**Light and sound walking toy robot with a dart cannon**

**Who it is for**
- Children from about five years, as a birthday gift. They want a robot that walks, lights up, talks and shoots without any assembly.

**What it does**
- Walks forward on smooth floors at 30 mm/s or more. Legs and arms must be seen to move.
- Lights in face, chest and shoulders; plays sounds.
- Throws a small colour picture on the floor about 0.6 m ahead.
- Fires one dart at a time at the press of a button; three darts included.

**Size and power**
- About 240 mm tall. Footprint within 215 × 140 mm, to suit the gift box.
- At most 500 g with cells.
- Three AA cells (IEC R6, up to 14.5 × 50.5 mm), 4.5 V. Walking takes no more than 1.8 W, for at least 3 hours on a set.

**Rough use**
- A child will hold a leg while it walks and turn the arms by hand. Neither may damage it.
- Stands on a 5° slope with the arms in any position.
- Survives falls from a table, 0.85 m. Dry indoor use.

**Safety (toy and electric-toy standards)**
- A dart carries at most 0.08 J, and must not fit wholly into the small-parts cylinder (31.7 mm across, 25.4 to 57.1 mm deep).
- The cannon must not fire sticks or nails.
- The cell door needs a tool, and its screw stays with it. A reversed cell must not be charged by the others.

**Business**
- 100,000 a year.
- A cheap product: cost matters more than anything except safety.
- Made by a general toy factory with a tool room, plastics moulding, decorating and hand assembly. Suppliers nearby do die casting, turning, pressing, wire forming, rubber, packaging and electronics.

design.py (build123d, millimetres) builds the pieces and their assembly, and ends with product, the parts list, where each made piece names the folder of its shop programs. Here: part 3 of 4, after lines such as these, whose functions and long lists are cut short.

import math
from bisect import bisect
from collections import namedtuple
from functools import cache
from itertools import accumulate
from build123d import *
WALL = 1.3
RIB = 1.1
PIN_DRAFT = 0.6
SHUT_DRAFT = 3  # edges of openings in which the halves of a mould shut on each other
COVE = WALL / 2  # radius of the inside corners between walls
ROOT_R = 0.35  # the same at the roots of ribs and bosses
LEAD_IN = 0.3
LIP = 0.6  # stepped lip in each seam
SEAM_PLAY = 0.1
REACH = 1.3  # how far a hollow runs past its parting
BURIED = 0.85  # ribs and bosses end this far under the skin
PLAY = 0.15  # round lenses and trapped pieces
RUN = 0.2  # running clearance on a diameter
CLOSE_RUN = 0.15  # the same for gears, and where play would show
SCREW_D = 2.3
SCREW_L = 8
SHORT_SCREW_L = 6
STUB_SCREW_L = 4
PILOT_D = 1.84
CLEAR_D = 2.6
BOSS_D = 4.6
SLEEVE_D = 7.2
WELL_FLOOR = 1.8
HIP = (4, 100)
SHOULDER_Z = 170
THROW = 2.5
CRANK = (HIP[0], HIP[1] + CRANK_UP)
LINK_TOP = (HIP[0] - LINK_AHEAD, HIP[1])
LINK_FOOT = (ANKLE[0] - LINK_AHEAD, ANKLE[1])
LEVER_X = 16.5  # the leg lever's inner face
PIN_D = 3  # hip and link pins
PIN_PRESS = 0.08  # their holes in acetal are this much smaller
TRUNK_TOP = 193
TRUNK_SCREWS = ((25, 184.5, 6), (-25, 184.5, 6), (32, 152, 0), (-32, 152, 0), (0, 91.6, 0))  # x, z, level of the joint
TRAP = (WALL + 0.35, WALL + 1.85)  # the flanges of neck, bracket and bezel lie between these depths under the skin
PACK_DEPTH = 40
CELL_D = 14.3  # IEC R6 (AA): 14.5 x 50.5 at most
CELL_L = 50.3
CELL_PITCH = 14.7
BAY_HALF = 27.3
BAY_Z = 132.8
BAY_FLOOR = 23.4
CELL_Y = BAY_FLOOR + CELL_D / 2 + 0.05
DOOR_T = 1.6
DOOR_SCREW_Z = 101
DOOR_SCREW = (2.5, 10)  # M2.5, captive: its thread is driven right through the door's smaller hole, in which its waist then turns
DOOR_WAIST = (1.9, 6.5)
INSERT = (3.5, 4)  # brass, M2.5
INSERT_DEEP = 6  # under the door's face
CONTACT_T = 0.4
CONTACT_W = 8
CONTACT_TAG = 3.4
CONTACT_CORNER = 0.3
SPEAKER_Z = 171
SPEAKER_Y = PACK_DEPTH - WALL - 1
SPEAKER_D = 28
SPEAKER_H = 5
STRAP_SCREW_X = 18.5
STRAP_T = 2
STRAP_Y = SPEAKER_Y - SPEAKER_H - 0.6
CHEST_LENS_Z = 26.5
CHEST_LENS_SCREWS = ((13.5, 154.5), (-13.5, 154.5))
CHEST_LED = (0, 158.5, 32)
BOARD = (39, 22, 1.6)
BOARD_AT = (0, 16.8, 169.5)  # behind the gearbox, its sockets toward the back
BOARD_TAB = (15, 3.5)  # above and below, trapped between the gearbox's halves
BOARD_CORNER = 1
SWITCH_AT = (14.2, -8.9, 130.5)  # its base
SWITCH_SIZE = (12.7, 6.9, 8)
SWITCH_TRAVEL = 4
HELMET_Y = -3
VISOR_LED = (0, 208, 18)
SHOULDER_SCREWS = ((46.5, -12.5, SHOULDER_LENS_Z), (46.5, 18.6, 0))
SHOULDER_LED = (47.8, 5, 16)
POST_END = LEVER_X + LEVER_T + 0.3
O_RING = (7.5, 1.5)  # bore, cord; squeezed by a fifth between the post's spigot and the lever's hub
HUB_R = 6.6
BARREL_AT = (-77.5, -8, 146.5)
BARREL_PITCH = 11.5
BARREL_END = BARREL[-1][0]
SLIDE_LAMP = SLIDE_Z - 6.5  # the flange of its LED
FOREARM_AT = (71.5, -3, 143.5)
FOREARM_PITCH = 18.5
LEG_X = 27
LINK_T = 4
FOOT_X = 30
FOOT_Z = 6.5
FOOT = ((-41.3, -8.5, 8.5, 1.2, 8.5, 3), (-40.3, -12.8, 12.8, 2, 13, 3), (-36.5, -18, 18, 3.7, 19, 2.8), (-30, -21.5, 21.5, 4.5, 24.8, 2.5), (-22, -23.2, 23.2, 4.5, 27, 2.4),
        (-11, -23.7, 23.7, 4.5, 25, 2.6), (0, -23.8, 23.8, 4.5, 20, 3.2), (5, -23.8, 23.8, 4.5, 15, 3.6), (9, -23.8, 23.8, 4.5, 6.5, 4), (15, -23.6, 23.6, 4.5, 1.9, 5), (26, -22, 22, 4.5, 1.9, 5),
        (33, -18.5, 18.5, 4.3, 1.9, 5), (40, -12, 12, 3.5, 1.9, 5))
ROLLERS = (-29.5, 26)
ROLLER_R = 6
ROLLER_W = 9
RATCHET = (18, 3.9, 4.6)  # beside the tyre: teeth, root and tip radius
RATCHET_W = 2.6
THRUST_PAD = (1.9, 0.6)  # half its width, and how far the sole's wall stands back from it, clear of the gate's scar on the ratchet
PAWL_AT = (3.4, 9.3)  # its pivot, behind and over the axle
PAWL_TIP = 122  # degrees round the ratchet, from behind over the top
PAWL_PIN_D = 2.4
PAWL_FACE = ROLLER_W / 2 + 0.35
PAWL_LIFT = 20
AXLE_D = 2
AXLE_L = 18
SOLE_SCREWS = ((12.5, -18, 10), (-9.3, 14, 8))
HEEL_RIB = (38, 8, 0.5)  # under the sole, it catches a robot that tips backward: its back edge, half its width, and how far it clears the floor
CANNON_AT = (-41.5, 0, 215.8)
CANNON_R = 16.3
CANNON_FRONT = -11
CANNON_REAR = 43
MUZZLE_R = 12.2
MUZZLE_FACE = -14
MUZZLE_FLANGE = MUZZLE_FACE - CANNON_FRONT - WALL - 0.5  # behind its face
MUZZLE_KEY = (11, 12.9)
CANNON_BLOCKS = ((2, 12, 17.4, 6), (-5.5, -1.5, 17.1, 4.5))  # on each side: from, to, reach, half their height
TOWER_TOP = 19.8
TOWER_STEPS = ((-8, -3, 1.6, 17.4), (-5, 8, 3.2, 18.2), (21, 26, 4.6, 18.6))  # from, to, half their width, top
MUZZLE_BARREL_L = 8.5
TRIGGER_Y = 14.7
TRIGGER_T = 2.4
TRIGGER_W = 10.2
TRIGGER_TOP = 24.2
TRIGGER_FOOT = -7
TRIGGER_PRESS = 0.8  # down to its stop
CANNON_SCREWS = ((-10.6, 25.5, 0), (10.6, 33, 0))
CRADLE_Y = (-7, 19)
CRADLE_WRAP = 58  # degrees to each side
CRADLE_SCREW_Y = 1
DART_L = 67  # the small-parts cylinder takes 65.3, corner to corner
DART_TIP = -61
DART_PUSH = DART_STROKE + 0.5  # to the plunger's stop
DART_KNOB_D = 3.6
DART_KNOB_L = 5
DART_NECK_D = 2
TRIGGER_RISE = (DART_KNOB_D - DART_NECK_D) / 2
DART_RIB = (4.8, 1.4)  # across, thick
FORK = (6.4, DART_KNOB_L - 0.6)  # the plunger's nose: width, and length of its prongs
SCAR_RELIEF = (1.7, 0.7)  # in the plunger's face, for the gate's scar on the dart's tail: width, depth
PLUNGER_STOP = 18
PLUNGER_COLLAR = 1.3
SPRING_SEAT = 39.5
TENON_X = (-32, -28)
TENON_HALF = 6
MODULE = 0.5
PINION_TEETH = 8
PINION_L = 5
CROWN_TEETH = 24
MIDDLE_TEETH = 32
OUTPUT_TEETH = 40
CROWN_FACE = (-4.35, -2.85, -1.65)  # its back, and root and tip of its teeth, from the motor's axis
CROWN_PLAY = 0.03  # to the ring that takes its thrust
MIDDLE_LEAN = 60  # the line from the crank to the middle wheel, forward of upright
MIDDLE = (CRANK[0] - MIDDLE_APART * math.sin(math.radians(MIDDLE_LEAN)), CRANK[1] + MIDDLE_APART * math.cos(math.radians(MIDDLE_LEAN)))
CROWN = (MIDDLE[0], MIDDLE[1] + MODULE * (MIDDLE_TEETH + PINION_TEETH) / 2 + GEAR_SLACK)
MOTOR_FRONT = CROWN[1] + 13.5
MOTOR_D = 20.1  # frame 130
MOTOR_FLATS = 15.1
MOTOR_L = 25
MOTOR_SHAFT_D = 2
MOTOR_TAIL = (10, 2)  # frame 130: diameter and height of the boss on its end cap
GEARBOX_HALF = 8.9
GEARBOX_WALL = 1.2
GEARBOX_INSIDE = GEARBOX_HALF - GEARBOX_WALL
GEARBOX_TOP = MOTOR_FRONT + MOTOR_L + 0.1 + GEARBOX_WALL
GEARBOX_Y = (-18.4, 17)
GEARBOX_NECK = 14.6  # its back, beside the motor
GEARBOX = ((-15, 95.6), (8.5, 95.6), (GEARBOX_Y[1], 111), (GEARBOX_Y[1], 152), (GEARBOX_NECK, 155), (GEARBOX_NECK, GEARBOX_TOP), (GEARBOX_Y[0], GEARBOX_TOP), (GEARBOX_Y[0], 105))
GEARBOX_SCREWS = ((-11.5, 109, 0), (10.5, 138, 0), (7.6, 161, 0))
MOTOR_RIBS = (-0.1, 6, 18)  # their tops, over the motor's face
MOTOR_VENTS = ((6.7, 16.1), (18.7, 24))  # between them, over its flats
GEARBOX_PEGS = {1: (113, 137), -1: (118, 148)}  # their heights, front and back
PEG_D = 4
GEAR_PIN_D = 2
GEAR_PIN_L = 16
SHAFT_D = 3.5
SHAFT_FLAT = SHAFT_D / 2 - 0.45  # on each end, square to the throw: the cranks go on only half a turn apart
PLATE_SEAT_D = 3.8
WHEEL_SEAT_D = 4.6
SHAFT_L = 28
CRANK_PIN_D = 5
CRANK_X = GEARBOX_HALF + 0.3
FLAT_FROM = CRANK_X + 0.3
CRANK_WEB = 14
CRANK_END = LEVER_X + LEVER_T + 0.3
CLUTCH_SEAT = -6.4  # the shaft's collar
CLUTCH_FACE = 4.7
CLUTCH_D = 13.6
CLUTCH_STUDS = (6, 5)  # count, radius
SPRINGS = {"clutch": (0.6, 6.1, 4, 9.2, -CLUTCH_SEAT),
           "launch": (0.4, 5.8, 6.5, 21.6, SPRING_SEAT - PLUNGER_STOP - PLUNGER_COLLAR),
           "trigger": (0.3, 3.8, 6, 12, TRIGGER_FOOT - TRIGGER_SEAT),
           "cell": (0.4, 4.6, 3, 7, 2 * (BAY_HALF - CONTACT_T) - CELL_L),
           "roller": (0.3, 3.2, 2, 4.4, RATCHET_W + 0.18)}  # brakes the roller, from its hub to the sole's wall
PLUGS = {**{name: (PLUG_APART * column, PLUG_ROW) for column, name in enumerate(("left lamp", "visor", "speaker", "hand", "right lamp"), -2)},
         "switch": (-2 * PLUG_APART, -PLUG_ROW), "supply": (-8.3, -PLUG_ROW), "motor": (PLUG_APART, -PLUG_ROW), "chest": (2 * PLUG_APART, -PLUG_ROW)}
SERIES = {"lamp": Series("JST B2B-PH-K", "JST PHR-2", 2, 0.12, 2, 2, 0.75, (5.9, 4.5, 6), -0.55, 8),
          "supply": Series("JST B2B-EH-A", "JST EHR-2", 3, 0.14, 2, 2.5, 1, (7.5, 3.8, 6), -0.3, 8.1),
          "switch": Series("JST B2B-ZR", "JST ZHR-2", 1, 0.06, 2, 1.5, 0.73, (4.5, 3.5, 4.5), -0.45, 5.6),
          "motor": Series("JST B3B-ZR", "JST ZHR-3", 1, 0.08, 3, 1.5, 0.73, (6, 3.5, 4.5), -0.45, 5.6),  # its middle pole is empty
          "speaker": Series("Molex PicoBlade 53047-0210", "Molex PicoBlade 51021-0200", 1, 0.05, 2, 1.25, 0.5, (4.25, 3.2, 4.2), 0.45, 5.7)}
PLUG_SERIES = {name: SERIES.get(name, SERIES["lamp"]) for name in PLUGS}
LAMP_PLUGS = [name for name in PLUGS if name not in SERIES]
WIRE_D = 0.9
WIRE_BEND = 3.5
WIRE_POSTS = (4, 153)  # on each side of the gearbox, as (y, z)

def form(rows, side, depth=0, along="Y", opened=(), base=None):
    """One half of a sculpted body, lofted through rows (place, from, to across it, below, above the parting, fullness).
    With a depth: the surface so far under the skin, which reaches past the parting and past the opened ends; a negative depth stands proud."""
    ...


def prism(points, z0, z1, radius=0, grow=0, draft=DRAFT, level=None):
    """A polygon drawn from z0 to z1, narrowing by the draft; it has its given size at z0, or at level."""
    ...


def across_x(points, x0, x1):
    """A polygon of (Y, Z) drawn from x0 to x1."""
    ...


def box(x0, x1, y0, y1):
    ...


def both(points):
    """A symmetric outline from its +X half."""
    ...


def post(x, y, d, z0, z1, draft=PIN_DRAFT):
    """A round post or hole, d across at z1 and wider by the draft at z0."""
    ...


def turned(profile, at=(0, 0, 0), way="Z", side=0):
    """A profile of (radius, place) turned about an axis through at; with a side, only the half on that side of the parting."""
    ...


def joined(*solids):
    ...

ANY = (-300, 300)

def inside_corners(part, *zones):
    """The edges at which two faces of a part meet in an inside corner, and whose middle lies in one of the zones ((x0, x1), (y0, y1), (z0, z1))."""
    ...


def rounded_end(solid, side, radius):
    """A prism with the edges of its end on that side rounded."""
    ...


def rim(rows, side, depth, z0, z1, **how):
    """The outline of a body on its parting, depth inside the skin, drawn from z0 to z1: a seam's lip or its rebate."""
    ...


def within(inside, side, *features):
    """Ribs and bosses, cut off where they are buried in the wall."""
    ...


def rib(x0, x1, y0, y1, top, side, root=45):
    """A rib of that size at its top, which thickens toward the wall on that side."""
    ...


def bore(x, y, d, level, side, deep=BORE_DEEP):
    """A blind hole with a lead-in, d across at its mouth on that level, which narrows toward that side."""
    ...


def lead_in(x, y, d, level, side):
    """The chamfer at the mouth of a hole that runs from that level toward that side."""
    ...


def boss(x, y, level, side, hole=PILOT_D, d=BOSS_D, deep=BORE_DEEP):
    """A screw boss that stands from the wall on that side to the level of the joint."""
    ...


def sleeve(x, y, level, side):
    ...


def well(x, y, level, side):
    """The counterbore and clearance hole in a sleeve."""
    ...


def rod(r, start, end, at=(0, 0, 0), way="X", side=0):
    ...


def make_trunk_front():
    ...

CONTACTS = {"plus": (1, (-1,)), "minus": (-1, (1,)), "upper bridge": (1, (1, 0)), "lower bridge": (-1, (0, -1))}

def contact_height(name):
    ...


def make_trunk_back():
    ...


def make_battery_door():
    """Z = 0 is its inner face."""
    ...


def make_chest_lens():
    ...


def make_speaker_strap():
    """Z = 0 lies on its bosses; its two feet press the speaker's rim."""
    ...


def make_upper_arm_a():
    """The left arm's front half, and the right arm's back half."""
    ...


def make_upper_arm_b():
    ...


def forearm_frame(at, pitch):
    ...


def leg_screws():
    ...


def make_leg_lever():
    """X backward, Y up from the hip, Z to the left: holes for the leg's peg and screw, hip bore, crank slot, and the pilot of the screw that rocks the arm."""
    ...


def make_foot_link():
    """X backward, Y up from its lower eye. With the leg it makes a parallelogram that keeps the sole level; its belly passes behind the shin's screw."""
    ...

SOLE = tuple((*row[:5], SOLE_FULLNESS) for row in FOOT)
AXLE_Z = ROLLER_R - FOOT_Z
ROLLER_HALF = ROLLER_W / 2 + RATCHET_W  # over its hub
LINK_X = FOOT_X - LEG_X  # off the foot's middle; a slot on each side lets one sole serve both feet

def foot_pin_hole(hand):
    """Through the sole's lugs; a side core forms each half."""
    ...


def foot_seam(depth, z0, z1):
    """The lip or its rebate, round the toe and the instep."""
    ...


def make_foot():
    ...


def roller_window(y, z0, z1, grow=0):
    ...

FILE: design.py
def thrust_pad(y):
    """Round the axle, on the ratchet's side: only the roller's hub runs against it."""
    half, back = THRUST_PAD
    return prism(box(ROLLER_HALF + 0.2, ROLLER_HALF + back + 0.6, y - half, y + half), AXLE_Z - half, AXLE_Z + AXLE_D / 2 + 0.05, draft=PIN_DRAFT, level=AXLE_Z)


def make_sole():
    """Two ribs run from roller to roller and carry the lugs of the link's pin."""
    floor, top, lug = WALL - SOLE[5][3] - 0.3, LINK_FOOT[1] - FOOT_Z + 3, LINK_X + LINK_T / 2 + 0.25
    block, end, pivot_z = AXLE_L / 2 + 1.3, AXLE_L / 2 + 0.15, AXLE_Z + PAWL_AT[1]
    stand = lambda x0, x1, y0, y1, high: rib(*sorted((x0, x1)), y0, y1, high, -1, -floor)
    with BuildPart() as sole:
        add(form(SOLE, -1))
        add(foot_seam(WALL / 2 + SEAM_PLAY / 2, -0.3, LIP))
        add([rim(FOOT, 1, WALL, -0.3, LIP + 1), form(SOLE[2:-1], -1, WALL)], mode=Mode.SUBTRACT)
        on_floor = (ANY, ANY, (floor, -1))
        fillet(inside_corners(sole.part, on_floor), COVE)
        for hand in (1, -1):
            add([stand(hand * lug, hand * (lug + RIB), ROLLERS[0] + ROLLER_R + 1.5, ROLLERS[1] - ROLLER_R - 1.5, 4),
                 stand(hand * lug, hand * (lug + RIB), LINK_FOOT[0] - 3, LINK_FOOT[0] + 4, top)])
        middle = LINK_X - LINK_T / 2 - 0.25
        add([stand(-middle, middle, LINK_FOOT[0] - 3, LINK_FOOT[0] + 4, top), *(post(x, y, SLEEVE_D, floor, level) for x, y, level in SOLE_SCREWS)])
        fillet(inside_corners(sole.part, on_floor), ROOT_R)
        for y in ROLLERS:
            pivot = y + PAWL_AT[0]
            add([stand(-block, block, y - 3, y + 3, AXLE_Z + AXLE_D / 2 + 0.05), stand(-block, block, y + 0.1, pivot + 2.3, pivot_z + PAWL_PIN_D / 2 + 0.1)])
            add([roller_window(y, -6, 15) - thrust_pad(y), prism(box(-end, end, y - AXLE_D / 2 - 0.03, y + AXLE_D / 2 + 0.03), 15, AXLE_Z - AXLE_D / 2, draft=PIN_DRAFT, level=AXLE_Z),
                 prism(box(-end, end, pivot - PAWL_PIN_D / 2 - 0.1, pivot + PAWL_PIN_D / 2 + 0.1), 15, pivot_z - PAWL_PIN_D / 2 - 0.05, draft=0)], mode=Mode.SUBTRACT)
        add([foot_pin_hole(1), foot_pin_hole(-1), *(well(*screw, -1) for screw in SOLE_SCREWS)], mode=Mode.SUBTRACT)
        heel, half, gap = HEEL_RIB
        add(rib(-half, half, heel - 1.5, heel, gap - FOOT_Z, 1, -3))
    return sole.part


def polar(r, turn):
    return (r * math.cos(math.radians(turn)), r * math.sin(math.radians(turn)))


def make_roller():
    """X backward, Y up, Z to the left: a hub for the tyre, and beside it the ratchet that lets it roll forward only."""
    teeth, root, tip = RATCHET
    seat = SPRINGS["roller"][1] / 2 + 0.15  # radius of the brake spring's pocket
    with BuildPart() as roller:
        with BuildSketch(Plane.XY.offset(ROLLER_W / 2)):
            Polygon(*(polar(r, PAWL_TIP + 4 + 360 * k / teeth + on) for k in range(teeth) for r, on in ((root, 0), (tip, 0), (tip, 2.5))), align=None)
        extrude(amount=RATCHET_W - 0.3)
        add(turned(((0, -ROLLER_W / 2), (seat, -ROLLER_W / 2), (seat + 0.03, -ROLLER_HALF), (2.9, -ROLLER_HALF), (3, -ROLLER_W / 2), (root - 0.5, -ROLLER_W / 2), (root - 0.15, 0.5 - ROLLER_W / 2), (root - 0.05, ROLLER_W / 2),
                    (2.4, ROLLER_W / 2), (2.4, ROLLER_HALF), (0, ROLLER_HALF))))
        Hole((AXLE_D + RUN) / 2)
    return roller.part


def make_tyre():
    with BuildPart() as tyre:
        with BuildSketch():
            Circle(ROLLER_R)
            Circle(RATCHET[1] - 0.18, mode=Mode.SUBTRACT)
        extrude(amount=ROLLER_W / 2, both=True)
        chamfer(edges().filter_by(GeomType.CIRCLE), 0.4)
    return tyre.part


def pawl_outline():
    """As the roller. The pivot lies 15 degrees outside the tangent at its tip, so a tooth that pushes draws it in."""
    tip, (x, y) = Vector(polar(RATCHET[1] + 0.12, PAWL_TIP)), PAWL_AT
    corners = (tip, tip + Vector(polar(2.2, 57)), Vector(x + 0.9, y - 1.1), Vector(x - 0.8, y + 1.1), tip + Vector(polar(1.7, PAWL_TIP - 8)))
    return [(p.X, p.Y) for p in corners]


def pawl_stop():
    """How high over the axle the pawl's heel stands when it is lifted."""
    return (Vector(PAWL_AT) + (Vector(pawl_outline()[-1]) - Vector(PAWL_AT)).rotate(Axis.Z, -PAWL_LIFT)).Y + 0.3


def make_pawl():
    """A blade on a cross pin, which its weight keeps on the ratchet."""
    r = PAWL_PIN_D / 2
    with BuildPart() as pawl:
        with BuildSketch(Plane.XY.offset(PAWL_FACE)):
            Polygon(*pawl_outline(), align=None)
            with Locations(PAWL_AT):
                Circle(r + 0.4)
        extrude(amount=RATCHET_W - 0.6)
        add(turned(((0, -AXLE_L / 2), (r - 0.1, -AXLE_L / 2), (r + 0.03, PAWL_FACE), (r, AXLE_L / 2), (0, AXLE_L / 2)), (*PAWL_AT, 0)))
    return pawl.part


# ================================================================ cannon
GATE = (TRIGGER_Y - TRIGGER_T / 2, TRIGGER_Y + TRIGGER_T / 2)


def cannon_tower(depth=0):
    return prism(box(-6.3, 6.3, 6.5, 23), 8, TOWER_TOP - depth, 1, -depth, 10, 15)


@cache
def cannon_inside(side, depth):
    r = CANNON_R - depth
    drum = turned(((0, CANNON_FRONT + depth), (r - 1, CANNON_FRONT + depth + 0.3), (r, CANNON_FRONT + 3.9), (r, 13), (r - 0.4, 16.5), (r - 0.5, CANNON_REAR - 3.6), (r - 2.4, CANNON_REAR - depth - 0.4), (0, CANNON_REAR - depth)), way="Y")
    rims = drum.edges().filter_by(GeomType.CIRCLE).sort_by(Axis.Y)
    drum = drum.fillet(COVE, [rims[0], *rims[-2:]])
    return joined(drum, rounded_end(cannon_tower(depth), 1, COVE)) if side > 0 else drum


def cannon_notches(side):
    """For the muzzle, its tube, and the plunger's fork."""
    fork = box(-FORK[0] / 2 - 0.2, FORK[0] / 2 + 0.2, GATE[0] - 3, PLUNGER_STOP + 0.1)
    return [rod(MUZZLE_R + PLAY, CANNON_FRONT - 1, CANNON_FRONT + WALL + 0.6, way="Y"), rod(5.9, CANNON_FRONT + 2.5, GATE[0] - 2, way="Y"),
            prism(fork, -side, side * (DART_KNOB_D / 2 + 0.2), draft=0)]


def trigger_slot():
    return prism(box(-2, 2, GATE[0], GATE[1] + 1.5), 12, 22, grow=0.15, draft=PIN_DRAFT, level=20)


def cannon_seam(play, z0, z1):
    """The lip along both sides, or its rebate."""
    r = CANNON_R - WALL / 2
    return [prism(box(*sorted((hand * (r - WALL / 2 - 0.6 - play), hand * (r + play))), CANNON_FRONT + 6 - play, 17.5 + play), z0, z1, draft=0) for hand in (1, -1)]


def trigger_spring_hole():
    """The spring goes in from below, and the cradle closes the hole."""
    return post(0, TRIGGER_Y, SPRINGS["trigger"][1] + 0.3, -CANNON_R - 1, TRIGGER_FOOT - TRIGGER_PRESS - 1) + post(0, TRIGGER_Y, SPRINGS["trigger"][1] + 0.3, 0.5, TRIGGER_FOOT - TRIGGER_PRESS - 1)


def cannon_half(side):
    r, front, rear = CANNON_R, CANNON_FRONT, CANNON_REAR
    ring = lambda y0, y1, high: turned(((r - 1, y0), (r + high, y0 + 0.3), (r + high, y1 - 0.3), (r - 1, y1)), way="Y", side=side)
    with BuildPart() as shell:
        add(turned(((0, front), (r - 2, front + 0.3), (r - 0.5, front + 1.4), (r, front + 3.4), (r, 20), (r - 0.4, 20.3), (r - 0.5, rear - 3.6), (r - 1.2, rear - 1.6), (r - 3, rear - 0.4), (0, rear)), way="Y", side=side))
        add([prism(box(*sorted((hand * 14.8, hand * out)), y0, y1), 0, side * high, 0.8, draft=3) for hand in (1, -1) for y0, y1, out, high in CANNON_BLOCKS])
        if side > 0:
            add([ring(-1, 2, 0.6), ring(10, 13, 0.6), cannon_tower(), *(prism(box(-half, half, y0, y1), 14.8, top, 0.8, draft=12) for y0, y1, half, top in TOWER_STEPS)])
            add(turned(((0, -7.5), (4.2, -7.1), (4.4, 0), (4.2, 7.1), (0, 7.5)), (0, TRIGGER_Y, 13.9), "X", 1))
        if side < 0:
            add(cannon_seam(-SEAM_PLAY / 2, -0.5, LIP))
        add(cannon_inside(side, WALL), mode=Mode.SUBTRACT)
        guide, top, channel = TRIGGER_W / 2 + 0.15, side * 0.3, FORK[0] / 2 + 0.2
        floor = 30 if side > 0 else TRIGGER_FOOT - TRIGGER_PRESS  # of the trigger's slot: its stop
        slot = box(-guide, guide, GATE[0] - 0.15, GATE[1] + 0.15)
        travel = prism(box(-9, 9, PLUNGER_STOP, PLUNGER_STOP + PLUNGER_COLLAR + DART_PUSH), -side, side * 1.2, draft=0)  # of the plunger's wings; it ends before the spring is solid
        ribs = [rib(-16, 16, front + WALL + 2.2, front + WALL + 2.2 + RIB, side * 1.3, side),  # backs the muzzle's flange
                rib(-guide - 1.5, guide + 1.5, GATE[0] - 1.8, PLUNGER_STOP, top, side).cut(prism(slot, -side, floor, draft=PIN_DRAFT, level=14 if side > 0 else floor), prism(slot, 0, side * 1.1, grow=0.55, draft=30)),
                *(rib(*sorted((hand * channel, hand * (channel + 1.2))), PLUNGER_STOP - 0.5, rear, top, side) - travel for hand in (1, -1)),
                rib(-0.6, 0.6, PLUNGER_STOP - 0.5, rear if side > 0 else SPRING_SEAT - 1, side * 3.4, side)]
        add([solid for one in ribs for solid in within(cannon_inside(side, BURIED), side, one)])
        roots = lambda y0, y1, low=3.6, high=r - 1: ((WALL - r, r - WALL), (y0, y1), (side * low, side * high))
        fillet(inside_corners(shell.part, roots(front + WALL, 0, 1)), ROOT_R)
        if side > 0:
            fillet(inside_corners(shell.part, roots(22, rear - 1)), ROOT_R)
            fillet(inside_corners(shell.part, roots(PLUNGER_STOP - 0.1, PLUNGER_STOP + 0.3, high=13)), ROOT_R)
        else:
            fillet(inside_corners(shell.part, roots(PLUNGER_STOP - 0.1, rear - 1), roots(0, rear - 1, 12)), ROOT_R)
        add(within(cannon_inside(side, BURIED), side, *((boss if side > 0 else sleeve)(*screw, side) for screw in CANNON_SCREWS)))
        add(cannon_notches(side), mode=Mode.SUBTRACT)
        if side > 0:
            button_way = prism(box(-2, 2, GATE[1], PLUNGER_STOP + 0.2), -1, TOWER_TOP - WALL, grow=0.2, draft=PIN_DRAFT, level=TOWER_TOP)
            add([trigger_slot(), button_way, *cannon_seam(SEAM_PLAY / 2, -0.5, LIP + SEAM_PLAY)], mode=Mode.SUBTRACT)
            add(within(cannon_inside(1, BURIED), 1, rib(-2.8, 2.8, SPRING_SEAT, rear, 0, 1)))
            finger = across_x(((SPRING_SEAT, 0.5), (SPRING_SEAT, -3), (rear - WALL - 0.7, -7), (rear - WALL - 0.25, -7), (rear - WALL - 0.1, 0.5)), -3, 3)
            add(finger & prism(box(-2.7, 2.7, 30, 50), 1, -8))  # the launch spring lies free in the bottom half; this finger squeezes it as the halves close
        else:
            add(post(0, CRADLE_SCREW_Y, BOSS_D, 1 - r, -7))
            add([*(well(*screw, -1) for screw in CANNON_SCREWS), bore(0, CRADLE_SCREW_Y, PILOT_D, -r, 1, 7.8), trigger_spring_hole()], mode=Mode.SUBTRACT)
    return shell.part


def make_cannon_top():
    return cannon_half(1)


def make_cannon_bottom():
    return cannon_half(-1)


def make_muzzle():
    """Z = 0 is its face, and the dart leaves along +Z through a bore keyed to its ribs."""
    flange, end = MUZZLE_FLANGE, MUZZLE_FACE - GATE[0] + 2.2
    with BuildPart() as muzzle:
        with BuildSketch(Plane.XZ):
            Polygon((0, end), (5.2, end), (5.5, -1.6), (10.5, -1.6), (10.7, flange - 1.5), (13.3, flange - 1.5), (13.2, flange), (MUZZLE_R, flange), (MUZZLE_R - 0.1, -0.8),
                    (MUZZLE_R - 0.9, 0), (4.8, 0), (4.6, 2.6), (3.6, 2.6), (3.3, 1), (0, 1), align=None)
        revolve(axis=Axis.Z)
        add([prism(box(*sorted((hand * MUZZLE_KEY[0], hand * MUZZLE_KEY[1])), -1.2, 1.2), flange - 1, flange - 3.2) for hand in (1, -1)])
        tip = MUZZLE_BARREL_L
        barrel = turned(((0, -0.5), (2.7, -0.5), (2.4, tip - 2.2), (1.8, tip - 2), (1.7, tip), (0.8, tip), (0.7, tip - 1.4), (0, tip - 1.4)))
        with PolarLocations(8.3, 6):
            add(barrel)
            add(post(0, 0, 2.3, -2, tip - 3.4), mode=Mode.SUBTRACT)
        across, thick = (size / 2 + 0.12 for size in DART_RIB)
        add([post(0, 0, DART_KNOB_D + RUN, end - 1, 1.2), *(prism(box(-a, a, -b, b), end - 1, 1.2, draft=PIN_DRAFT, level=1) for a, b in ((across, thick), (thick, across)))], mode=Mode.SUBTRACT)
        prongs = MUZZLE_FACE - DART_TIP - DART_L + FORK[1] + 0.4  # the plunger's fork enters from behind, this far
        add(prism(box(-FORK[0] / 2, FORK[0] / 2, -DART_KNOB_D / 2, DART_KNOB_D / 2), end - 1, prongs, grow=0.2, draft=PIN_DRAFT, level=prongs), mode=Mode.SUBTRACT)
    return muzzle.part


def make_dart():
    """Its tip lies at the origin, its tail along +Y."""
    across, thick = DART_RIB
    neck, knob = DART_L - 11, DART_L - DART_KNOB_L
    with BuildPart() as dart:
        with BuildSketch():
            with BuildLine():
                Spline((0, 0), (2, 2.6), (2.7, 8), (2.5, 13), (1.9, 16.5), tangents=((1, 0), (-0.3, 1)))
                Polyline((1.9, 16.5), (2.6, 17), (2.6, 18), (1.6, 18.3), (1.6, neck), (DART_NECK_D / 2, neck + 1.5), (DART_NECK_D / 2, knob), (DART_KNOB_D / 2, knob),
                         (DART_KNOB_D / 2, DART_L - 0.8), (DART_KNOB_D / 2 - 0.5, DART_L), (0, DART_L), (0, 0))
            make_face()
        revolve(axis=Axis.Y)
        for plane in (Plane.XY, Plane.ZY):
            with BuildSketch(plane):
                Polygon(*both(((1.2, 0.7), (3.3, 3.5), (4.4, 7.5), (4.6, 12), (2.2, 16.2), (across / 2, 17.5), (across / 2, neck - 0.2))), align=None)
            extrude(amount=thick / 2, both=True)
    return dart.part


def make_plunger():
    """The dart's knob lies between its prongs, against the origin. Their ramps push the gate down from behind, so the gate can't latch the plunger,
    nor a stick or a nail's head that has cocked it: only the dart's knob reaches ahead of them.."""
    collar, r, (wide, prong) = PLUNGER_STOP - DART_TIP - DART_L, DART_KNOB_D / 2, FORK
    with BuildPart() as plunger:
        with BuildSketch(Plane.YZ):
            Polygon((-prong, -0.45), (2.6 - prong, -r), (collar, -r), (collar, r), (2.6 - prong, r), (-prong, 0.45), align=None)
        extrude(amount=wide / 2, both=True)
        with Locations((0, -prong / 2)):
            Box(DART_KNOB_D + 0.4, prong, 2 * r, mode=Mode.SUBTRACT)
        Box(SCAR_RELIEF[0], 2 * SCAR_RELIEF[1], 2 * r, mode=Mode.SUBTRACT)
        add([prism(box(-1.5, 1.5, SCAR_RELIEF[1] + RIB, collar - 1.2), side * (r + 0.1), side * 0.6, 0.5) for side in (1, -1)], mode=Mode.SUBTRACT)
        add(rod(wide / 2 + 0.05, collar, collar + PLUNGER_COLLAR, way="Y"))
        with Locations((0, collar + PLUNGER_COLLAR / 2)):
            Box(wide + 2.8, PLUNGER_COLLAR, 2)
    return plunger.part


def make_trigger():
    """Y up from the bore, Z forward: the lower edge of its window rises into the dart's neck, until its shoulders meet the tower."""
    r, shoulder = DART_KNOB_D / 2, TOWER_TOP - WALL - TRIGGER_RISE
    with BuildPart() as trigger:
        with BuildSketch():
            Polygon(*both(((TRIGGER_W / 2, TRIGGER_FOOT), (TRIGGER_W / 2, 9), (3.2, 12), (3.2, shoulder), (2, shoulder), (2, TRIGGER_TOP))), align=None)
            fillet(vertices().filter_by(lambda v: v.Y != shoulder), 0.6)
            with Locations((0, -r - 0.02)):
                Rectangle(FORK[0] + 0.4, 2 * r + TRIGGER_PRESS + 0.3, align=(Align.CENTER, Align.MIN), mode=Mode.SUBTRACT)
            with Locations((0, TRIGGER_FOOT - 0.5)):
                Rectangle(1.6, 3)
        extrude(amount=TRIGGER_T)
        add(prism(box(-2, 2, 19, TRIGGER_TOP), 0.5, -1.5, 0.6, draft=0))
        add(prism(box(-1.2, 1.2, TOWER_TOP + 0.6, TRIGGER_TOP - 1.6), TRIGGER_T + 1, TRIGGER_T - 0.6, 0.3), mode=Mode.SUBTRACT)
    return trigger.part


def make_cannon_bracket():
    """In the trunk's frame: cradle, strut, foot, and a tenon that the trunk's halves trap."""
    cx, cy = CANNON_AT[0], CANNON_AT[2]
    spot = lambda r, turn: (cx + r * math.sin(math.radians(turn)), cy - r * math.cos(math.radians(turn)))
    with BuildPart() as bracket:
        for side, y in zip((1, -1), CRADLE_Y):
            rings = []
            for thin, z in ((0, 0), (abs(y) * math.tan(math.radians(1)), -y)):
                arcs = [Edge.make_three_point_arc(*((*spot(r, k * (CRADLE_WRAP - 4 * thin)), z) for k in (-way, 0, way))) for r, way in ((CANNON_R + thin, 1), (CANNON_R + 2.3 - thin, -1))]
                rings.append(Wire([arcs[0], Edge.make_line(arcs[0] @ 1, arcs[1] @ 0), arcs[1], Edge.make_line(arcs[1] @ 1, arcs[0] @ 0)]))
            add(Solid.make_loft(rings, ruled=True))
            add([prism(((-36.3, 198.6), (-33, 194), (-30.4, 194), (-33.8, 199.4)), 0, side * 6, draft=1), prism(((-31, 201.6), (-25, 194), (-22.4, 194), (-29.2, 203)), 0, side * 6, draft=1),
                 prism(((-35, 199), (-32, 194.2), (-24, 194.2), (-30.2, 202)), 0, 3.5 if side > 0 else -0.5, draft=1),
                 prism(box(-37.5, -22, TRUNK_TOP + 0.05, TRUNK_TOP + 1.7), 0, side * 9.5, draft=PIN_DRAFT),
                 prism(box(*TENON_X, TRUNK_TOP - TRAP[0] - 0.5, TRUNK_TOP + 0.5), 0, side * TENON_HALF, draft=PIN_DRAFT),
                 prism(box(TENON_X[0] - 1.8, TENON_X[1] + 1.8, TRUNK_TOP - TRAP[1], TRUNK_TOP - TRAP[0]), 0, side * TENON_HALF, draft=PIN_DRAFT)])
        add(cradle_hole(), mode=Mode.SUBTRACT)
    return bracket.part


def cradle_hole():
    """For the screw into the cannon; a side core forms it."""
    floor = CANNON_AT[2] - CANNON_R
    return turned(((0, floor + 1), (CLEAR_D / 2, floor + 1), (CLEAR_D / 2, floor - 1.5), (2.4, floor - 1.5), (2.5, floor - 45), (0, floor - 45)), (CANNON_AT[0], 0, -CRADLE_SCREW_Y), "Y")


# ================================================================ drive
def gear_face(teeth, tooth_at):
    """Involute teeth of 20 degrees; pinions are shifted out and wheels in. One tooth points along tooth_at."""
    shift, tip = (0.3, 1.2) if teeth == PINION_TEETH else (-0.2, 0.85)
    pitch, angle = MODULE * teeth / 2, math.radians(20)
    base, root, top = pitch * math.cos(angle), pitch - MODULE * (1.25 - shift), pitch + MODULE * tip
    thick = MODULE * (math.pi / 2 + 2 * shift * math.tan(angle)) - 0.05
    half = lambda r: thick / (2 * pitch) + math.tan(angle) - angle - (math.tan(a := math.acos(min(base / r, 1))) - a)
    start, edges = max(base, root), []
    for k in range(teeth):
        middle = math.radians(tooth_at + 360 * k / teeth)
        spot = lambda r, way, on=0: (r * math.cos(middle + on + way * half(r)), r * math.sin(middle + on + way * half(r)))
        edges += [Edge.make_three_point_arc(*(spot(r, way) for r in (start, (start + top) / 2, top))) for way in (1, -1)]
        edges += [Edge.make_line(spot(root, way), spot(start, way)) for way in (1, -1) if start > root]
        edges += [Edge.make_line(spot(top, -1), spot(top, 1)), Edge.make_line(spot(root, 1), spot(root, -1, 2 * math.pi / teeth))]
    return Face(Wire(edges))


def gear(teeth, tooth_at, z0, z1):
    return Solid.extrude(gear_face(teeth, tooth_at).translate((0, 0, z0)), (0, 0, z1 - z0))


def make_pinion():
    """Pressed on until the shaft meets the floor of its bore."""
    with BuildPart() as pinion:
        add(gear(PINION_TEETH, 0, 0, PINION_L))
        add([post(0, 0, MOTOR_SHAFT_D - 0.05, 0, PINION_L - 1, 0), lead_in(0, 0, MOTOR_SHAFT_D - 0.2, 0, 1)], mode=Mode.SUBTRACT)
    return pinion.part


def make_crown_wheel():
    r, (back, root, tip) = MODULE * CROWN_TEETH / 2, CROWN_FACE
    flanks = [Wire.make_polygon([(at, -low, root - 0.1), (at, low, root - 0.1), (at, high, tip), (at, -high, tip)]) for at, low, high in ((r - 0.25, 0.48, 0.155), (r + 0.9, 0.68, 0.06))]
    with BuildPart() as wheel:
        add([post(0, 0, 2 * r + 2.2, back, root, 0), gear(PINION_TEETH, -90, root, 2)])
        with PolarLocations(0, CROWN_TEETH, 90 + 180 / CROWN_TEETH):
            add(Solid.make_loft(flanks, ruled=True))
        Hole((GEAR_PIN_D + CLOSE_RUN) / 2)
    return wheel.part


def make_middle_wheel():
    with BuildPart() as wheel:
        add([gear(MIDDLE_TEETH, 90 + 180 / MIDDLE_TEETH, -0.9, 1.3), gear(PINION_TEETH, MIDDLE_LEAN - 90, 1.3, 5.2)])
        Hole((GEAR_PIN_D + CLOSE_RUN) / 2)
    return wheel.part


def clutch_stud():
    return turned(((0, CLUTCH_FACE + 0.2), (1.3, CLUTCH_FACE + 0.2), (0.5, CLUTCH_FACE - 0.6), (0, CLUTCH_FACE - 0.6)))


def make_output_wheel():
    """Free on the crank shaft: the spring presses its dimples onto the clutch plate's studs."""
    with BuildPart() as wheel:
        add([gear(OUTPUT_TEETH, 90 + MIDDLE_LEAN + 180 / OUTPUT_TEETH, 2.2, CLUTCH_FACE), post(0, 0, WHEEL_SEAT_D + 2.1, 2.5, 0)])
        with PolarLocations(CLUTCH_STUDS[1], CLUTCH_STUDS[0]):
            add(clutch_stud(), mode=Mode.SUBTRACT)
        Hole((WHEEL_SEAT_D + CLOSE_RUN) / 2)
    return wheel.part


def make_clutch_plate():
    """Pressed over the shaft's knurl, up to its shoulder."""
    with BuildPart() as plate:
        add([post(0, 0, CLUTCH_D, CLUTCH_FACE, CLUTCH_FACE + 1.6), post(0, 0, 7, CLUTCH_FACE + 1, GEARBOX_INSIDE - 0.2)])
        with PolarLocations(CLUTCH_STUDS[1], CLUTCH_STUDS[0]):
            add(clutch_stud())
        Hole((PLATE_SEAT_D - 0.06) / 2)
        add(lead_in(0, 0, PLATE_SEAT_D - 0.3, CLUTCH_FACE, 1), mode=Mode.SUBTRACT)
    return plate.part


SHAFT_PROFILE = ((0, -SHAFT_L / 2), (SHAFT_D / 2 - 0.3, -SHAFT_L / 2), (SHAFT_D / 2, 0.3 - SHAFT_L / 2), (SHAFT_D / 2, 0.2 - GEARBOX_INSIDE), (3.2, 0.2 - GEARBOX_INSIDE), (3.2, CLUTCH_SEAT),
                 (WHEEL_SEAT_D / 2, CLUTCH_SEAT), (WHEEL_SEAT_D / 2, CLUTCH_FACE), (PLATE_SEAT_D / 2, CLUTCH_FACE), (PLATE_SEAT_D / 2, GEARBOX_INSIDE - 0.5), (SHAFT_D / 2, GEARBOX_INSIDE - 0.2),
                 (SHAFT_D / 2, SHAFT_L / 2 - 0.3), (SHAFT_D / 2 - 0.3, SHAFT_L / 2), (0, SHAFT_L / 2))


def shaft_flat(hand, press=0, start=FLAT_FROM):
    """What the flat takes off one end of the crank shaft."""
    return prism(box(SHAFT_FLAT - press, SHAFT_D, -SHAFT_D, SHAFT_D), hand * start, hand * (SHAFT_L / 2 + 1), draft=0)


def make_crank_shaft():
    """A flat for each crank, and a knurl for the clutch plate."""
    with BuildPart() as shaft:
        with BuildSketch(Plane.XZ):
            Polygon(*SHAFT_PROFILE, align=None)
        revolve(axis=Axis.Z)
        add([shaft_flat(1), shaft_flat(-1)], mode=Mode.SUBTRACT)
    return shaft.part

def make_crank():
    """Its bore has a flat and a floor; a screw in its pin keeps the leg's lever on."""
    r, end = (SHAFT_D - 0.08) / 2, SHAFT_L / 2
    with BuildPart() as crank:
        with BuildSketch(Plane.XY.offset(CRANK_WEB)):
            with Locations((0, THROW / 2)):
                SlotCenterToCenter(THROW, 7.6, rotation=90)
        extrude(amount=LEVER_X - 0.3 - CRANK_WEB, taper=PIN_DRAFT)
        add([post(0, 0, 7.2, CRANK_WEB + 0.5, CRANK_X), post(0, THROW, CRANK_PIN_D, LEVER_X - 1, CRANK_END - 0.5, 0), post(0, THROW, CRANK_PIN_D - 1, CRANK_END - 0.5, CRANK_END, 45)])
        add([turned(((0, CRANK_X), (r + LEAD_IN, CRANK_X), (r, CRANK_X + LEAD_IN), (r, end), (0, end))) - shaft_flat(1, 0.02, FLAT_FROM + 0.2),
             bore(0, THROW, PILOT_D, CRANK_END, -1, STUB_SCREW_L + 0.7)], mode=Mode.SUBTRACT)
    return crank.part


def gearbox_inside(side, depth):
    return prism(GEARBOX, -side * REACH, side * (GEARBOX_HALF - depth), 3 - depth, -depth, 1, 0)


def gearbox_notches():
    """The motor's cradle: its can, its boss, and the opening for its end cap's boss and terminals."""
    at, half = (CROWN[0], 0, 0), MOTOR_TAIL[0] / 2 + PLAY
    return [rod(MOTOR_D / 2 + 0.05, MOTOR_FRONT, MOTOR_FRONT + MOTOR_L, at, "Y") & prism(box(-30, 30, 100, 200), -GEARBOX_INSIDE + 0.1, GEARBOX_INSIDE - 0.1, draft=0),
            rod(3.07, MOTOR_FRONT - 2, MOTOR_FRONT + 1, at, "Y"), prism(box(CROWN[0] - 8, CROWN[0] + 8, GEARBOX_TOP - 2, GEARBOX_TOP + 1), -half, half, draft=0)]


def board_pockets(side, grow=0):
    """For the board's two tabs; grown, the steel that forms them."""
    (_, y, z), end = BOARD_AT, BOARD[1] / 2 + BOARD_TAB[1]
    return [prism(box(y, y + BOARD[2], *sorted((z + up * (end - BOARD_TAB[1]), z + up * end))), -side, side * (BOARD_TAB[0] / 2 + 0.1 + grow), grow=0.08 + grow, draft=SHUT_DRAFT if grow else PIN_DRAFT, level=side * BOARD_TAB[0] / 2) for up in (1, -1)]


def board_jaws(side):
    """The lower one stands on the case's back, the upper one on an arm."""
    (_, y, z), end, neck = BOARD_AT, BOARD[1] / 2 + BOARD_TAB[1] + 1.5, GEARBOX_NECK
    back, mouth = y + BOARD[2] + 1.5, BOARD[1] / 2 + BOARD_CORNER + 0.1
    lower = box(neck - 0.6, back, z - end, z - mouth)
    upper = ((neck - 2.6, GEARBOX_TOP - 1), (neck - 0.4, GEARBOX_TOP - 1), (neck - 0.4, z + mouth), (back, z + mouth), (back, z + end), (neck - 1.6, z + end))
    return [prism(points, 0, side * (GEARBOX_HALF - 0.1), draft=1) for points in (lower, upper)]


def gearbox_half(side):
    ends = {CROWN: {1: 2.2, -1: CROWN_FACE[0] - 0.2}, MIDDLE: {1: 5.4, -1: -1.1}}
    with BuildPart() as case:
        add(rounded_end(prism(GEARBOX, 0, side * GEARBOX_HALF, 3, draft=1), side, COVE + GEARBOX_WALL))
        for edge, way, heights in ((GEARBOX_Y[0], -1, GEARBOX_PEGS[1]), (GEARBOX_Y[1], 1, GEARBOX_PEGS[-1])):
            add([turned(((0, edge - way), (PEG_D / 2, edge - way), (PEG_D / 2, edge + way * 2.6), (PEG_D / 2 - 0.4, edge + way * 3), (0, edge + way * 3)), (0, z, 0), "X", side) for z in heights])
        add(post(HUB_R - 0.5, SHOULDER_Z, 3, side * (GEARBOX_HALF - 0.5), side * (POST_END - 0.25)))  # keeps the shoulder lever on its post
        add([post(WIRE_POSTS[0], WIRE_POSTS[1] + up * 2.1, 2, side * (GEARBOX_HALF - 0.5), side * (GEARBOX_HALF + 4)) for up in (1, -1)])
        add(gearbox_inside(side, GEARBOX_WALL), mode=Mode.SUBTRACT)
        floor = side * (GEARBOX_INSIDE + 0.4)
        room = lambda low, high: ((GEARBOX_Y[0], GEARBOX_Y[1] - 1), (GEARBOX[0][1], GEARBOX_TOP - 1), (side * low, side * high))
        on_floor = room(GEARBOX_INSIDE - 0.1, GEARBOX_INSIDE + 0.1)
        add([post(*at, 6.6, floor, 0) for at in (HIP, LINK_TOP)])
        fillet(inside_corners(case.part, (ANY, (GEARBOX[0][1], HIP[1]), (side, side * (GEARBOX_INSIDE - 1)))), 0.7)  # joins these bosses to the wall
        fillet(inside_corners(case.part, on_floor), COVE)
        add([prism(box(GEARBOX_Y[0] + 0.8, 4.8, MOTOR_FRONT + up - 1.2, MOTOR_FRONT + up), floor, 0, draft=PIN_DRAFT, level=0) for up in MOTOR_RIBS])
        fillet(inside_corners(case.part, room(1, GEARBOX_INSIDE + 0.1)), ROOT_R)
        add([post(*at, 4.4, floor, stop[side]) for at, stop in ends.items()])
        if side < 0:  # the crown wheel's thrust ring, right behind its teeth
            face = CROWN_FACE[0] - CROWN_PLAY
            add(post(*CROWN, 13.2, floor, face) - post(*CROWN, 10.8, 0, floor - 1))
        add([post(x, y, SLEEVE_D if side > 0 else BOSS_D, floor, level) for x, y, level in GEARBOX_SCREWS])
        fillet(inside_corners(case.part, on_floor), ROOT_R)
        add(board_jaws(side))
        add(board_pockets(side), mode=Mode.SUBTRACT)
        add([prism(box(CROWN[0] - 9.5, CROWN[0] + 9.5, MOTOR_FRONT + low, MOTOR_FRONT + high), side * (GEARBOX_INSIDE - 1), side * (GEARBOX_HALF + 0.5), 1.5, draft=0)
             for low, high in MOTOR_VENTS], mode=Mode.SUBTRACT)
        add([well(*screw, 1) if side > 0 else bore(*screw[:2], PILOT_D, 0, -1, GEARBOX_INSIDE) for screw in GEARBOX_SCREWS], mode=Mode.SUBTRACT)
        add([*gearbox_notches(), *(post(*at, GEAR_PIN_D + 0.01, 0, side * (GEAR_PIN_L / 2 + 0.05)) for at in ends), post(*CRANK, SHAFT_D + CLOSE_RUN, -10, 10, 0),
             *(post(*at, PIN_D - PIN_PRESS, -10, 10, 0) for at in (HIP, LINK_TOP))], mode=Mode.SUBTRACT)
        add([lead_in(*at, PIN_D, GEARBOX_HALF if side > 0 else 0, -1) for at in (HIP, LINK_TOP)], mode=Mode.SUBTRACT)
    return case.part


def make_gearbox_left():
    return gearbox_half(1)


def make_gearbox_right():
    return gearbox_half(-1)


# ================================================================ springs, contacts and board
def coil(name):
    wire, outer, _, _, fitted = SPRINGS[name]
    with BuildPart() as spring:
        with BuildSketch():
            Circle(outer / 2)
            Circle(outer / 2 - wire, mode=Mode.SUBTRACT)
        extrude(amount=fitted)
    return spring.part


def make_clutch_spring():
    return coil("clutch")


def make_launch_spring():
    return coil("launch")


def make_trigger_spring():
    return coil("trigger")


def make_roller_spring():
    return coil("roller")


def make_cell_spring():
    return coil("cell")


CONTACT_DEEP = CELL_Y - BAY_FLOOR + CONTACT_W / 2
TAG_BEND = 0.4  # its inside radius
TAG_FOOT = 4.5  # what lies flat under the floor
TAG_HOLE = (2.8, 1.2)  # place along the foot, diameter


def contact_outline(cells, tag):
    half = (CONTACT_W + (cells - 1) * CELL_PITCH) / 2
    return [(-tag, -CONTACT_TAG / 2), (0, -CONTACT_TAG / 2), (0, -half), (CONTACT_DEEP, -half), (CONTACT_DEEP, half), (0, half), (0, CONTACT_TAG / 2), (-tag, CONTACT_TAG / 2)]


def contact(cells):
    """A plate whose tag goes through the bay's floor and is bent over under it; X = 0 stands on the floor, Z is toward the cells."""
    straight, knee = WALL - TAG_BEND, CONTACT_T + TAG_BEND
    with BuildPart() as plate:
        with BuildSketch():
            Polygon(*contact_outline(cells, straight), align=None)
            fillet(vertices().filter_by(lambda v: v.X > -1), CONTACT_CORNER)
        extrude(amount=CONTACT_T)
        with BuildSketch(Plane.XZ):
            with Locations((-straight, knee)):
                Circle(knee)
                Circle(TAG_BEND, mode=Mode.SUBTRACT)
                Rectangle(1, 1, align=Align.MAX, mode=Mode.INTERSECT)
            with Locations((-WALL, knee)):
                Rectangle(CONTACT_T, TAG_FOOT, align=(Align.MAX, Align.MIN))
        extrude(amount=CONTACT_TAG / 2, both=True)
        with Locations(Plane.YZ.shift_origin((0, 0, knee + TAG_HOLE[0]))):
            Hole(TAG_HOLE[1] / 2)
    return plate.part


def make_end_contact():
    return contact(1)


def make_bridge_contact():
    return contact(2)


def board_outline():
    x, y, (wide, high) = BOARD[0] / 2, BOARD[1] / 2, BOARD_TAB
    return both(((wide / 2, -y - high), (wide / 2, -y), (x, -y), (x, y), (wide / 2, y), (wide / 2, y + high)))


def make_board():
    with BuildPart() as board:
        with BuildSketch():
            Polygon(*board_outline(), align=None)
            fillet(vertices(), BOARD_CORNER)
            for name, series in PLUG_SERIES.items():
                with Locations(PLUGS[name]), GridLocations(series.pitch, 0, series.poles, 1):
                    Circle(series.hole / 2, mode=Mode.SUBTRACT)
        extrude(amount=BOARD[2])
    return board.part


# ================================================================ bought parts
UP = (Align.CENTER, Align.CENTER, Align.MIN)
DOWN = (Align.CENTER, Align.CENTER, Align.MAX)


PAN_HEAD = ((2.2, 0), (2.2, 1.1), (1.45, 1.9))
WASHER_HEAD = ((3.5, 0), (3.5, 0.5), (2.2, 0.6), (2.2, 1.2), (1.45, 1.9))
CHEESE_HEAD = ((PEG_D / 2, 0), (PEG_D / 2, 2), (PEG_D / 2 - 0.3, 2.3))


def screw_body(shank, head):
    """A screw with a cross recess, from the profiles of its shank and its head."""
    top = head[-1][1]
    with BuildPart() as screw:
        with BuildSketch(Plane.XZ):
            Polygon(*shank, *head, (0, top), align=None)
        revolve(axis=Axis.Z)
        with Locations((0, 0, top)):
            Box(2.4, 0.5, 2, mode=Mode.SUBTRACT)
            Box(0.5, 2.4, 2, mode=Mode.SUBTRACT)
    return screw.part


def make_screw(length=SCREW_L, head=PAN_HEAD):
    """Tapping screw; the stubs have a blunt end."""
    r = SCREW_D / 2
    point = ((0.2, -length), (r, 0.8 * SCREW_D - length)) if head == PAN_HEAD else ((r - 0.35, -length), (r, 0.5 - length))
    return screw_body(((0, -length), *point, (r, 0)), head)


def make_door_screw():
    (d, length), (waist, long) = DOOR_SCREW, DOOR_WAIST
    return screw_body(((0, -length), (d / 2 - 0.3, -length), (d / 2, 0.3 - length), (d / 2, -long), (waist / 2, -long), (waist / 2, 0)), ((2.5, 0), (2.5, 1.2), (1.6, 2.1)))


def make_insert():
    with BuildPart() as insert:
        Cylinder(INSERT[0] / 2, INSERT[1], align=DOWN)
        Hole(DOOR_SCREW[0] / 2)
    return insert.part


def make_pin(d, length, lead=None):
    with BuildPart() as pin:
        Cylinder(d / 2, length, align=UP)
        chamfer(pin.edges().filter_by(GeomType.CIRCLE), lead or d / 10)
    return pin.part


def make_o_ring():
    with BuildPart() as ring:
        Torus(sum(O_RING) / 2, O_RING[1] / 2)
    return ring.part


def make_cell():
    with BuildPart() as cell:
        Cylinder(CELL_D / 2, CELL_L - 1.2, align=UP)
        chamfer(cell.edges().filter_by(GeomType.CIRCLE), 0.4)
        Cylinder(2.55, CELL_L, align=UP)
    return cell.part


def make_led():
    with BuildPart() as led:
        Cylinder(1.9, 1, align=UP)
        Cylinder(1.5, 3.66, align=UP)
        with Locations((0, 0, 3.66)):
            Sphere(1.5)
        with Locations((-1.25, 0), (1.25, 0)):
            Box(0.5, 0.5, 4, align=DOWN)
    return led.part


def make_motor():
    with BuildPart() as motor:
        for inset, top, length in ((0, 0, MOTOR_L - 5), (1, 5 - MOTOR_L, 5)):  # can, end cap
            with BuildSketch(Plane.XY.offset(top)):
                Circle((MOTOR_D - inset) / 2)
                Rectangle(MOTOR_D, MOTOR_FLATS - inset, mode=Mode.INTERSECT)
            extrude(amount=-length)
        fillet(motor.faces().sort_by(Axis.Z)[-1].edges(), 0.9)
        Cylinder(3.05, 1.6, align=UP)
        Cylinder(MOTOR_SHAFT_D / 2 + 0.02, 5.2, mode=Mode.SUBTRACT)
        with Locations((0, 0, -MOTOR_L)):
            Cylinder(MOTOR_TAIL[0] / 2, MOTOR_TAIL[1], align=DOWN)
            with Locations((-6.6, 0), (6.6, 0)):
                Box(0.4, 2, 3, align=DOWN)
    return motor.part


def make_motor_shaft():
    with BuildPart() as shaft:
        with Locations((0, 0, -2.5)):
            Cylinder(MOTOR_SHAFT_D / 2, 11.5, align=UP)
        chamfer(shaft.edges().group_by(Axis.Z)[-1], 0.2)
    return shaft.part


def make_switch():
    long, wide, high = SWITCH_SIZE
    with BuildPart() as body:
        Box(long, wide, high, align=UP)
        with Locations((0, 0, high)):
            Box(4.2 + SWITCH_TRAVEL, 3.2, 2, mode=Mode.SUBTRACT)
        with GridLocations(4.7, 0, 3, 1):
            Box(1.2, 0.4, 3.2, align=DOWN)
    return body.part


def make_switch_lever():
    with BuildPart() as lever:
        with Locations((-SWITCH_TRAVEL / 2, 0, SWITCH_SIZE[2] - 0.95)):
            Box(4, 3, 2.95, align=UP)
    return lever.part


def make_speaker():
    """Gasket, steel basket and magnet; the sound leaves along +Z."""
    r = SPEAKER_D / 2
    with BuildPart() as speaker:
        with BuildSketch(Plane.XZ):
            Polygon((0, -2.6), (10.6, -2.6), (11.2, -0.6), (r - 2, -0.6), (r - 2, 0), (r, 0), (r, -1.1), (11.7, -1.1), (11.2, -3.1), (6.75, -3.1), (6.75, -SPEAKER_H), (0, -SPEAKER_H), align=None)
        revolve(axis=Axis.Z)
        with Locations((0, -8.9, -3.1)):
            Box(5, 3.6, 0.7, align=DOWN)  # solder pads
    return speaker.part


def make_speaker_cone():
    with BuildPart() as cone:
        with BuildSketch(Plane.XZ):
            Polygon((0, -0.8), (4.9, -2), (9.2, -0.6), (11.98, -0.6), (11.98, -0.35), (9.2, -0.35), (4.9, -1.75), (0, -0.55), align=None)
        revolve(axis=Axis.Z)
    return cone.part


def make_socket(series):
    """The slot in its wall keys the plug."""
    long, wide, high = series.size
    with BuildPart() as socket:
        with Locations((0, series.offset)):
            Box(long, wide, high, align=UP)
            with Locations((0, 0, high / 4)):
                Box(long - 1, wide - 1, high, align=UP, mode=Mode.SUBTRACT)
            with Locations((0, wide / 2 - 0.25, high / 4 + 1)):
                Box(1.2, 1, high, align=UP, mode=Mode.SUBTRACT)
        with GridLocations(series.pitch, 0, series.poles, 1):
            Box(series.hole / 1.5, series.hole / 1.5, 3.4, align=DOWN)
    return socket.part


def make_plug(series):
    """A light press in its socket."""
    long, wide, high = series.size
    length = series.mated - high / 4
    with BuildPart() as plug:
        with Locations((0, series.offset, high / 4)):
            Box(long - 0.96, wide - 0.96, length, align=UP)
            with Locations((0, wide / 2 - 0.35, 1.2)):
                Box(1, 0.6, length - 2.5, align=UP)
            with Locations((0, 0, length - 1)):
                Box(long - 0.1, wide - 0.1, 1, align=UP)
    return plug.part


# ================================================================ assembly
def frame(at, x_dir, z_dir):
    return Plane(at, x_dir=x_dir, z_dir=z_dir).location


def sideways(x, at=(0, 0), hand=1):
    """X backward, Y up and Z to the left, from a point (y, z); for hand -1 turned about the upright."""
    return frame((x, *at), (0, hand, 0), (hand, 0, 0))


def facing(place, x, y, z, side):
    """A point of a piece, with Z toward that side: the seat of a screw's head, or the flange of an LED."""
    return place * Pos(x, y, z) * Rot(0 if side > 0 else 180, 0, 0)


def in_wells(place, screws, side):
    return [facing(place, x, y, level + side * WELL_FLOOR, side) for x, y, level in screws]


def spot(place, x=0, y=0, z=0):
    return (place * Pos(x, y, z)).position


def lead(finish, *corners):
    """A wire through (body, point) corners, bent round each of them."""
    points = [Vector(point) for _, point in corners]
    ways = [(b - a).normalized() for a, b in zip(points, points[1:])]
    entry = lambda k, point, way: [corners[k][0], [round(v, 2) for v in point], [round(v, 3) for v in way]]
    through = [entry(0, points[0], ways[0])]
    for k in range(1, len(points) - 1):
        room = 0.48 * min((points[k + step] - points[k]).length * (1 + (k + step in (0, len(points) - 1))) for step in (1, -1))
        cut = min(max(WIRE_BEND * math.tan(math.radians(ways[k - 1].get_angle(ways[k])) / 2), 1.5), room)
        through += [entry(k, points[k] - ways[k - 1] * cut, ways[k - 1]), entry(k, points[k] + ways[k] * cut, ways[k])]
    return {"d": WIRE_D, "finish": finish, "through": [*through, entry(-1, points[-1], ways[-1])]}


def twin_lead(*corners):
    """A red and a black wire, to each side of (body, point, offset) corners."""
    return [lead(finish, *((body, Vector(point) + Vector(offset) * way) for body, point, offset in corners)) for finish, way in (("red plastic", 1), ("black plastic", -1))]


def copies(name, *numbers):
    return [f"{name}-{n}" for n in numbers or (1,)]


def connector(name, half):
    """The piece that is the "socket" or the "plug" of that lead."""
    return (half if name in LAMP_PLUGS else f"{name} {half}").capitalize()


def connectors(half, *names):
    return [f"{connector(name, half)}-{LAMP_PLUGS.index(name) + 1 if name in LAMP_PLUGS else 1}" for name in names]


def put(names, way=None, travel=0, **how):
    return {"put": [names] if isinstance(names, str) else names, **({"from": list(way), "travel": travel} if way else {}), **how}


def group(name, *steps):
    return {"group": name, "steps": list(steps)}


HANDS = {"left": 1, "right": -1}

if __name__ == "__main__":
    trunk = Plane.XZ.location
    head = Pos(0, HELMET_Y, 0) * trunk
    shoulders = Pos(0, 0, SHOULDER_Z) * trunk
    barrel = forearm_frame(BARREL_AT, BARREL_PITCH)
    forearm = forearm_frame(FOREARM_AT, FOREARM_PITCH)
    bezel = barrel * Pos(0, BARREL_END, 0) * Rot(-90, 0, 0)
    legs = [sideways(hand * LEG_X) for hand in (1, -1)]
    leg_wells = [in_wells(leg, [(x, y, hand * level) for x, y, level in leg_screws()], -hand) for leg, hand in zip(legs, (1, -1))]
    feet = [Pos(hand * FOOT_X, 0, FOOT_Z) for hand in (1, -1)]
    cannon = Pos(CANNON_AT)
    gearbox = sideways(0)
    crank = sideways(0, CRANK)
    cranks = [crank, crank * Rot(180, 0, 0)]
    motor = frame((0, CROWN[0], MOTOR_FRONT), (0, 1, 0), (0, 0, -1))
    board = frame(BOARD_AT, (-1, 0, 0), (0, 1, 0))
    sockets = {name: board * Pos(*at, BOARD[2]) for name, at in PLUGS.items()}
    speaker = frame((0, SPEAKER_Y, SPEAKER_Z), (1, 0, 0), (0, 1, 0))
    door_screw = facing(trunk, 0, DOOR_SCREW_Z, -PACK_DEPTH, -1)
    switch = frame(SWITCH_AT, (0, 0, 1), (1, 0, 0))
    contacts = {name: frame((hand * BAY_HALF, BAY_FLOOR, contact_height(name)), (0, 1, 0), (-hand, 0, 0)) for name, (hand, _) in CONTACTS.items()}
    cells = [sideways(way * (BAY_HALF - CONTACT_T - CELL_L), (CELL_Y, BAY_Z + row * CELL_PITCH), way) for row, way in ((1, 1), (0, -1), (-1, 1))]
    lamps = {"visor": facing(head, *VISOR_LED[:2], VISOR_LED[2] - 1, 1), "chest": facing(trunk, *CHEST_LED[:2], CHEST_LED[2] - 1, 1),
             "left lamp": facing(shoulders, *SHOULDER_LED[:2], SHOULDER_LED[2] - 1, 1), "right lamp": facing(shoulders, -SHOULDER_LED[0], SHOULDER_LED[1], SHOULDER_LED[2] - 1, 1),
             "hand": bezel * Pos(0, 0, SLIDE_LAMP)}
    rollers = [(hand * FOOT_X, y, ROLLER_R) for hand in (1, -1) for y in ROLLERS]
    dart_rest = math.degrees(math.atan2(1.5, 45))

    screw, short_screw, led = make_screw(), make_screw(SHORT_SCREW_L), make_led()
    tyre, pawl, crank_screw, rocker_screw = make_tyre(), make_pawl(), make_screw(STUB_SCREW_L, WASHER_HEAD), make_screw(STUB_SCREW_L, CHEESE_HEAD)
    upper_a, upper_b, lever, link, foot, sole, roller, dart = make_upper_arm_a(), make_upper_arm_b(), make_leg_lever(), make_foot_link(), make_foot(), make_sole(), make_roller(), make_dart()
    crank_piece, end_contact, bridge_contact, cell, cell_spring = make_crank(), make_end_contact(), make_bridge_contact(), make_cell(), make_cell_spring()
    socket, plug = make_socket(SERIES["lamp"]), make_plug(SERIES["lamp"])
    shoulder_screws = [(hand * x, y, level) for hand in (1, -1) for x, y, level in SHOULDER_SCREWS]

    assembly = Compound(children=[
        trunk * make_trunk_front(),  # Trunk front-1
        trunk * make_trunk_back(),  # Trunk back-1
        *[place * screw for place in in_wells(trunk, TRUNK_SCREWS, -1)],  # Trunk screw
        trunk * make_chest_lens(),  # Chest lens-1
        *[facing(trunk, x, y, CHEST_LENS_Z, -1) * short_screw for x, y in CHEST_LENS_SCREWS],  # Lens screw
        trunk * Pos(0, 0, DOOR_T - PACK_DEPTH) * make_battery_door(),  # Battery door-1
        door_screw * make_door_screw(),  # Door screw-1
        door_screw * Pos(0, 0, -INSERT_DEEP) * make_insert(),  # Insert-1
        *[contacts[name] * end_contact for name in ("plus", "minus")],  # End contact
        *[contacts[name] * bridge_contact for name in ("upper bridge", "lower bridge")],  # Bridge contact
        *[place * cell for place in cells],  # Cell
        *[place * Pos(0, 0, -SPRINGS["cell"][4]) * cell_spring for place in cells],  # Cell spring
        speaker * make_speaker(),  # Speaker-1
        speaker * make_speaker_cone(),  # Speaker cone-1
        trunk * Pos(0, SPEAKER_Z, -STRAP_Y) * make_speaker_strap(),  # Speaker strap-1
        *[facing(trunk, hand * STRAP_SCREW_X, SPEAKER_Z, STRAP_T - STRAP_Y, 1) * screw for hand in (1, -1)],  # Strap screw
        board * make_board(),  # Board-1
        *[sockets[name] * socket for name in LAMP_PLUGS],  # Socket
        *[sockets[name] * plug for name in LAMP_PLUGS],  # Plug
        sockets["supply"] * make_socket(SERIES["supply"]),  # Supply socket-1
        sockets["supply"] * make_plug(SERIES["supply"]),  # Supply plug-1
        sockets["switch"] * make_socket(SERIES["switch"]),  # Switch socket-1
        sockets["switch"] * make_plug(SERIES["switch"]),  # Switch plug-1
        sockets["motor"] * make_socket(SERIES["motor"]),  # Motor socket-1
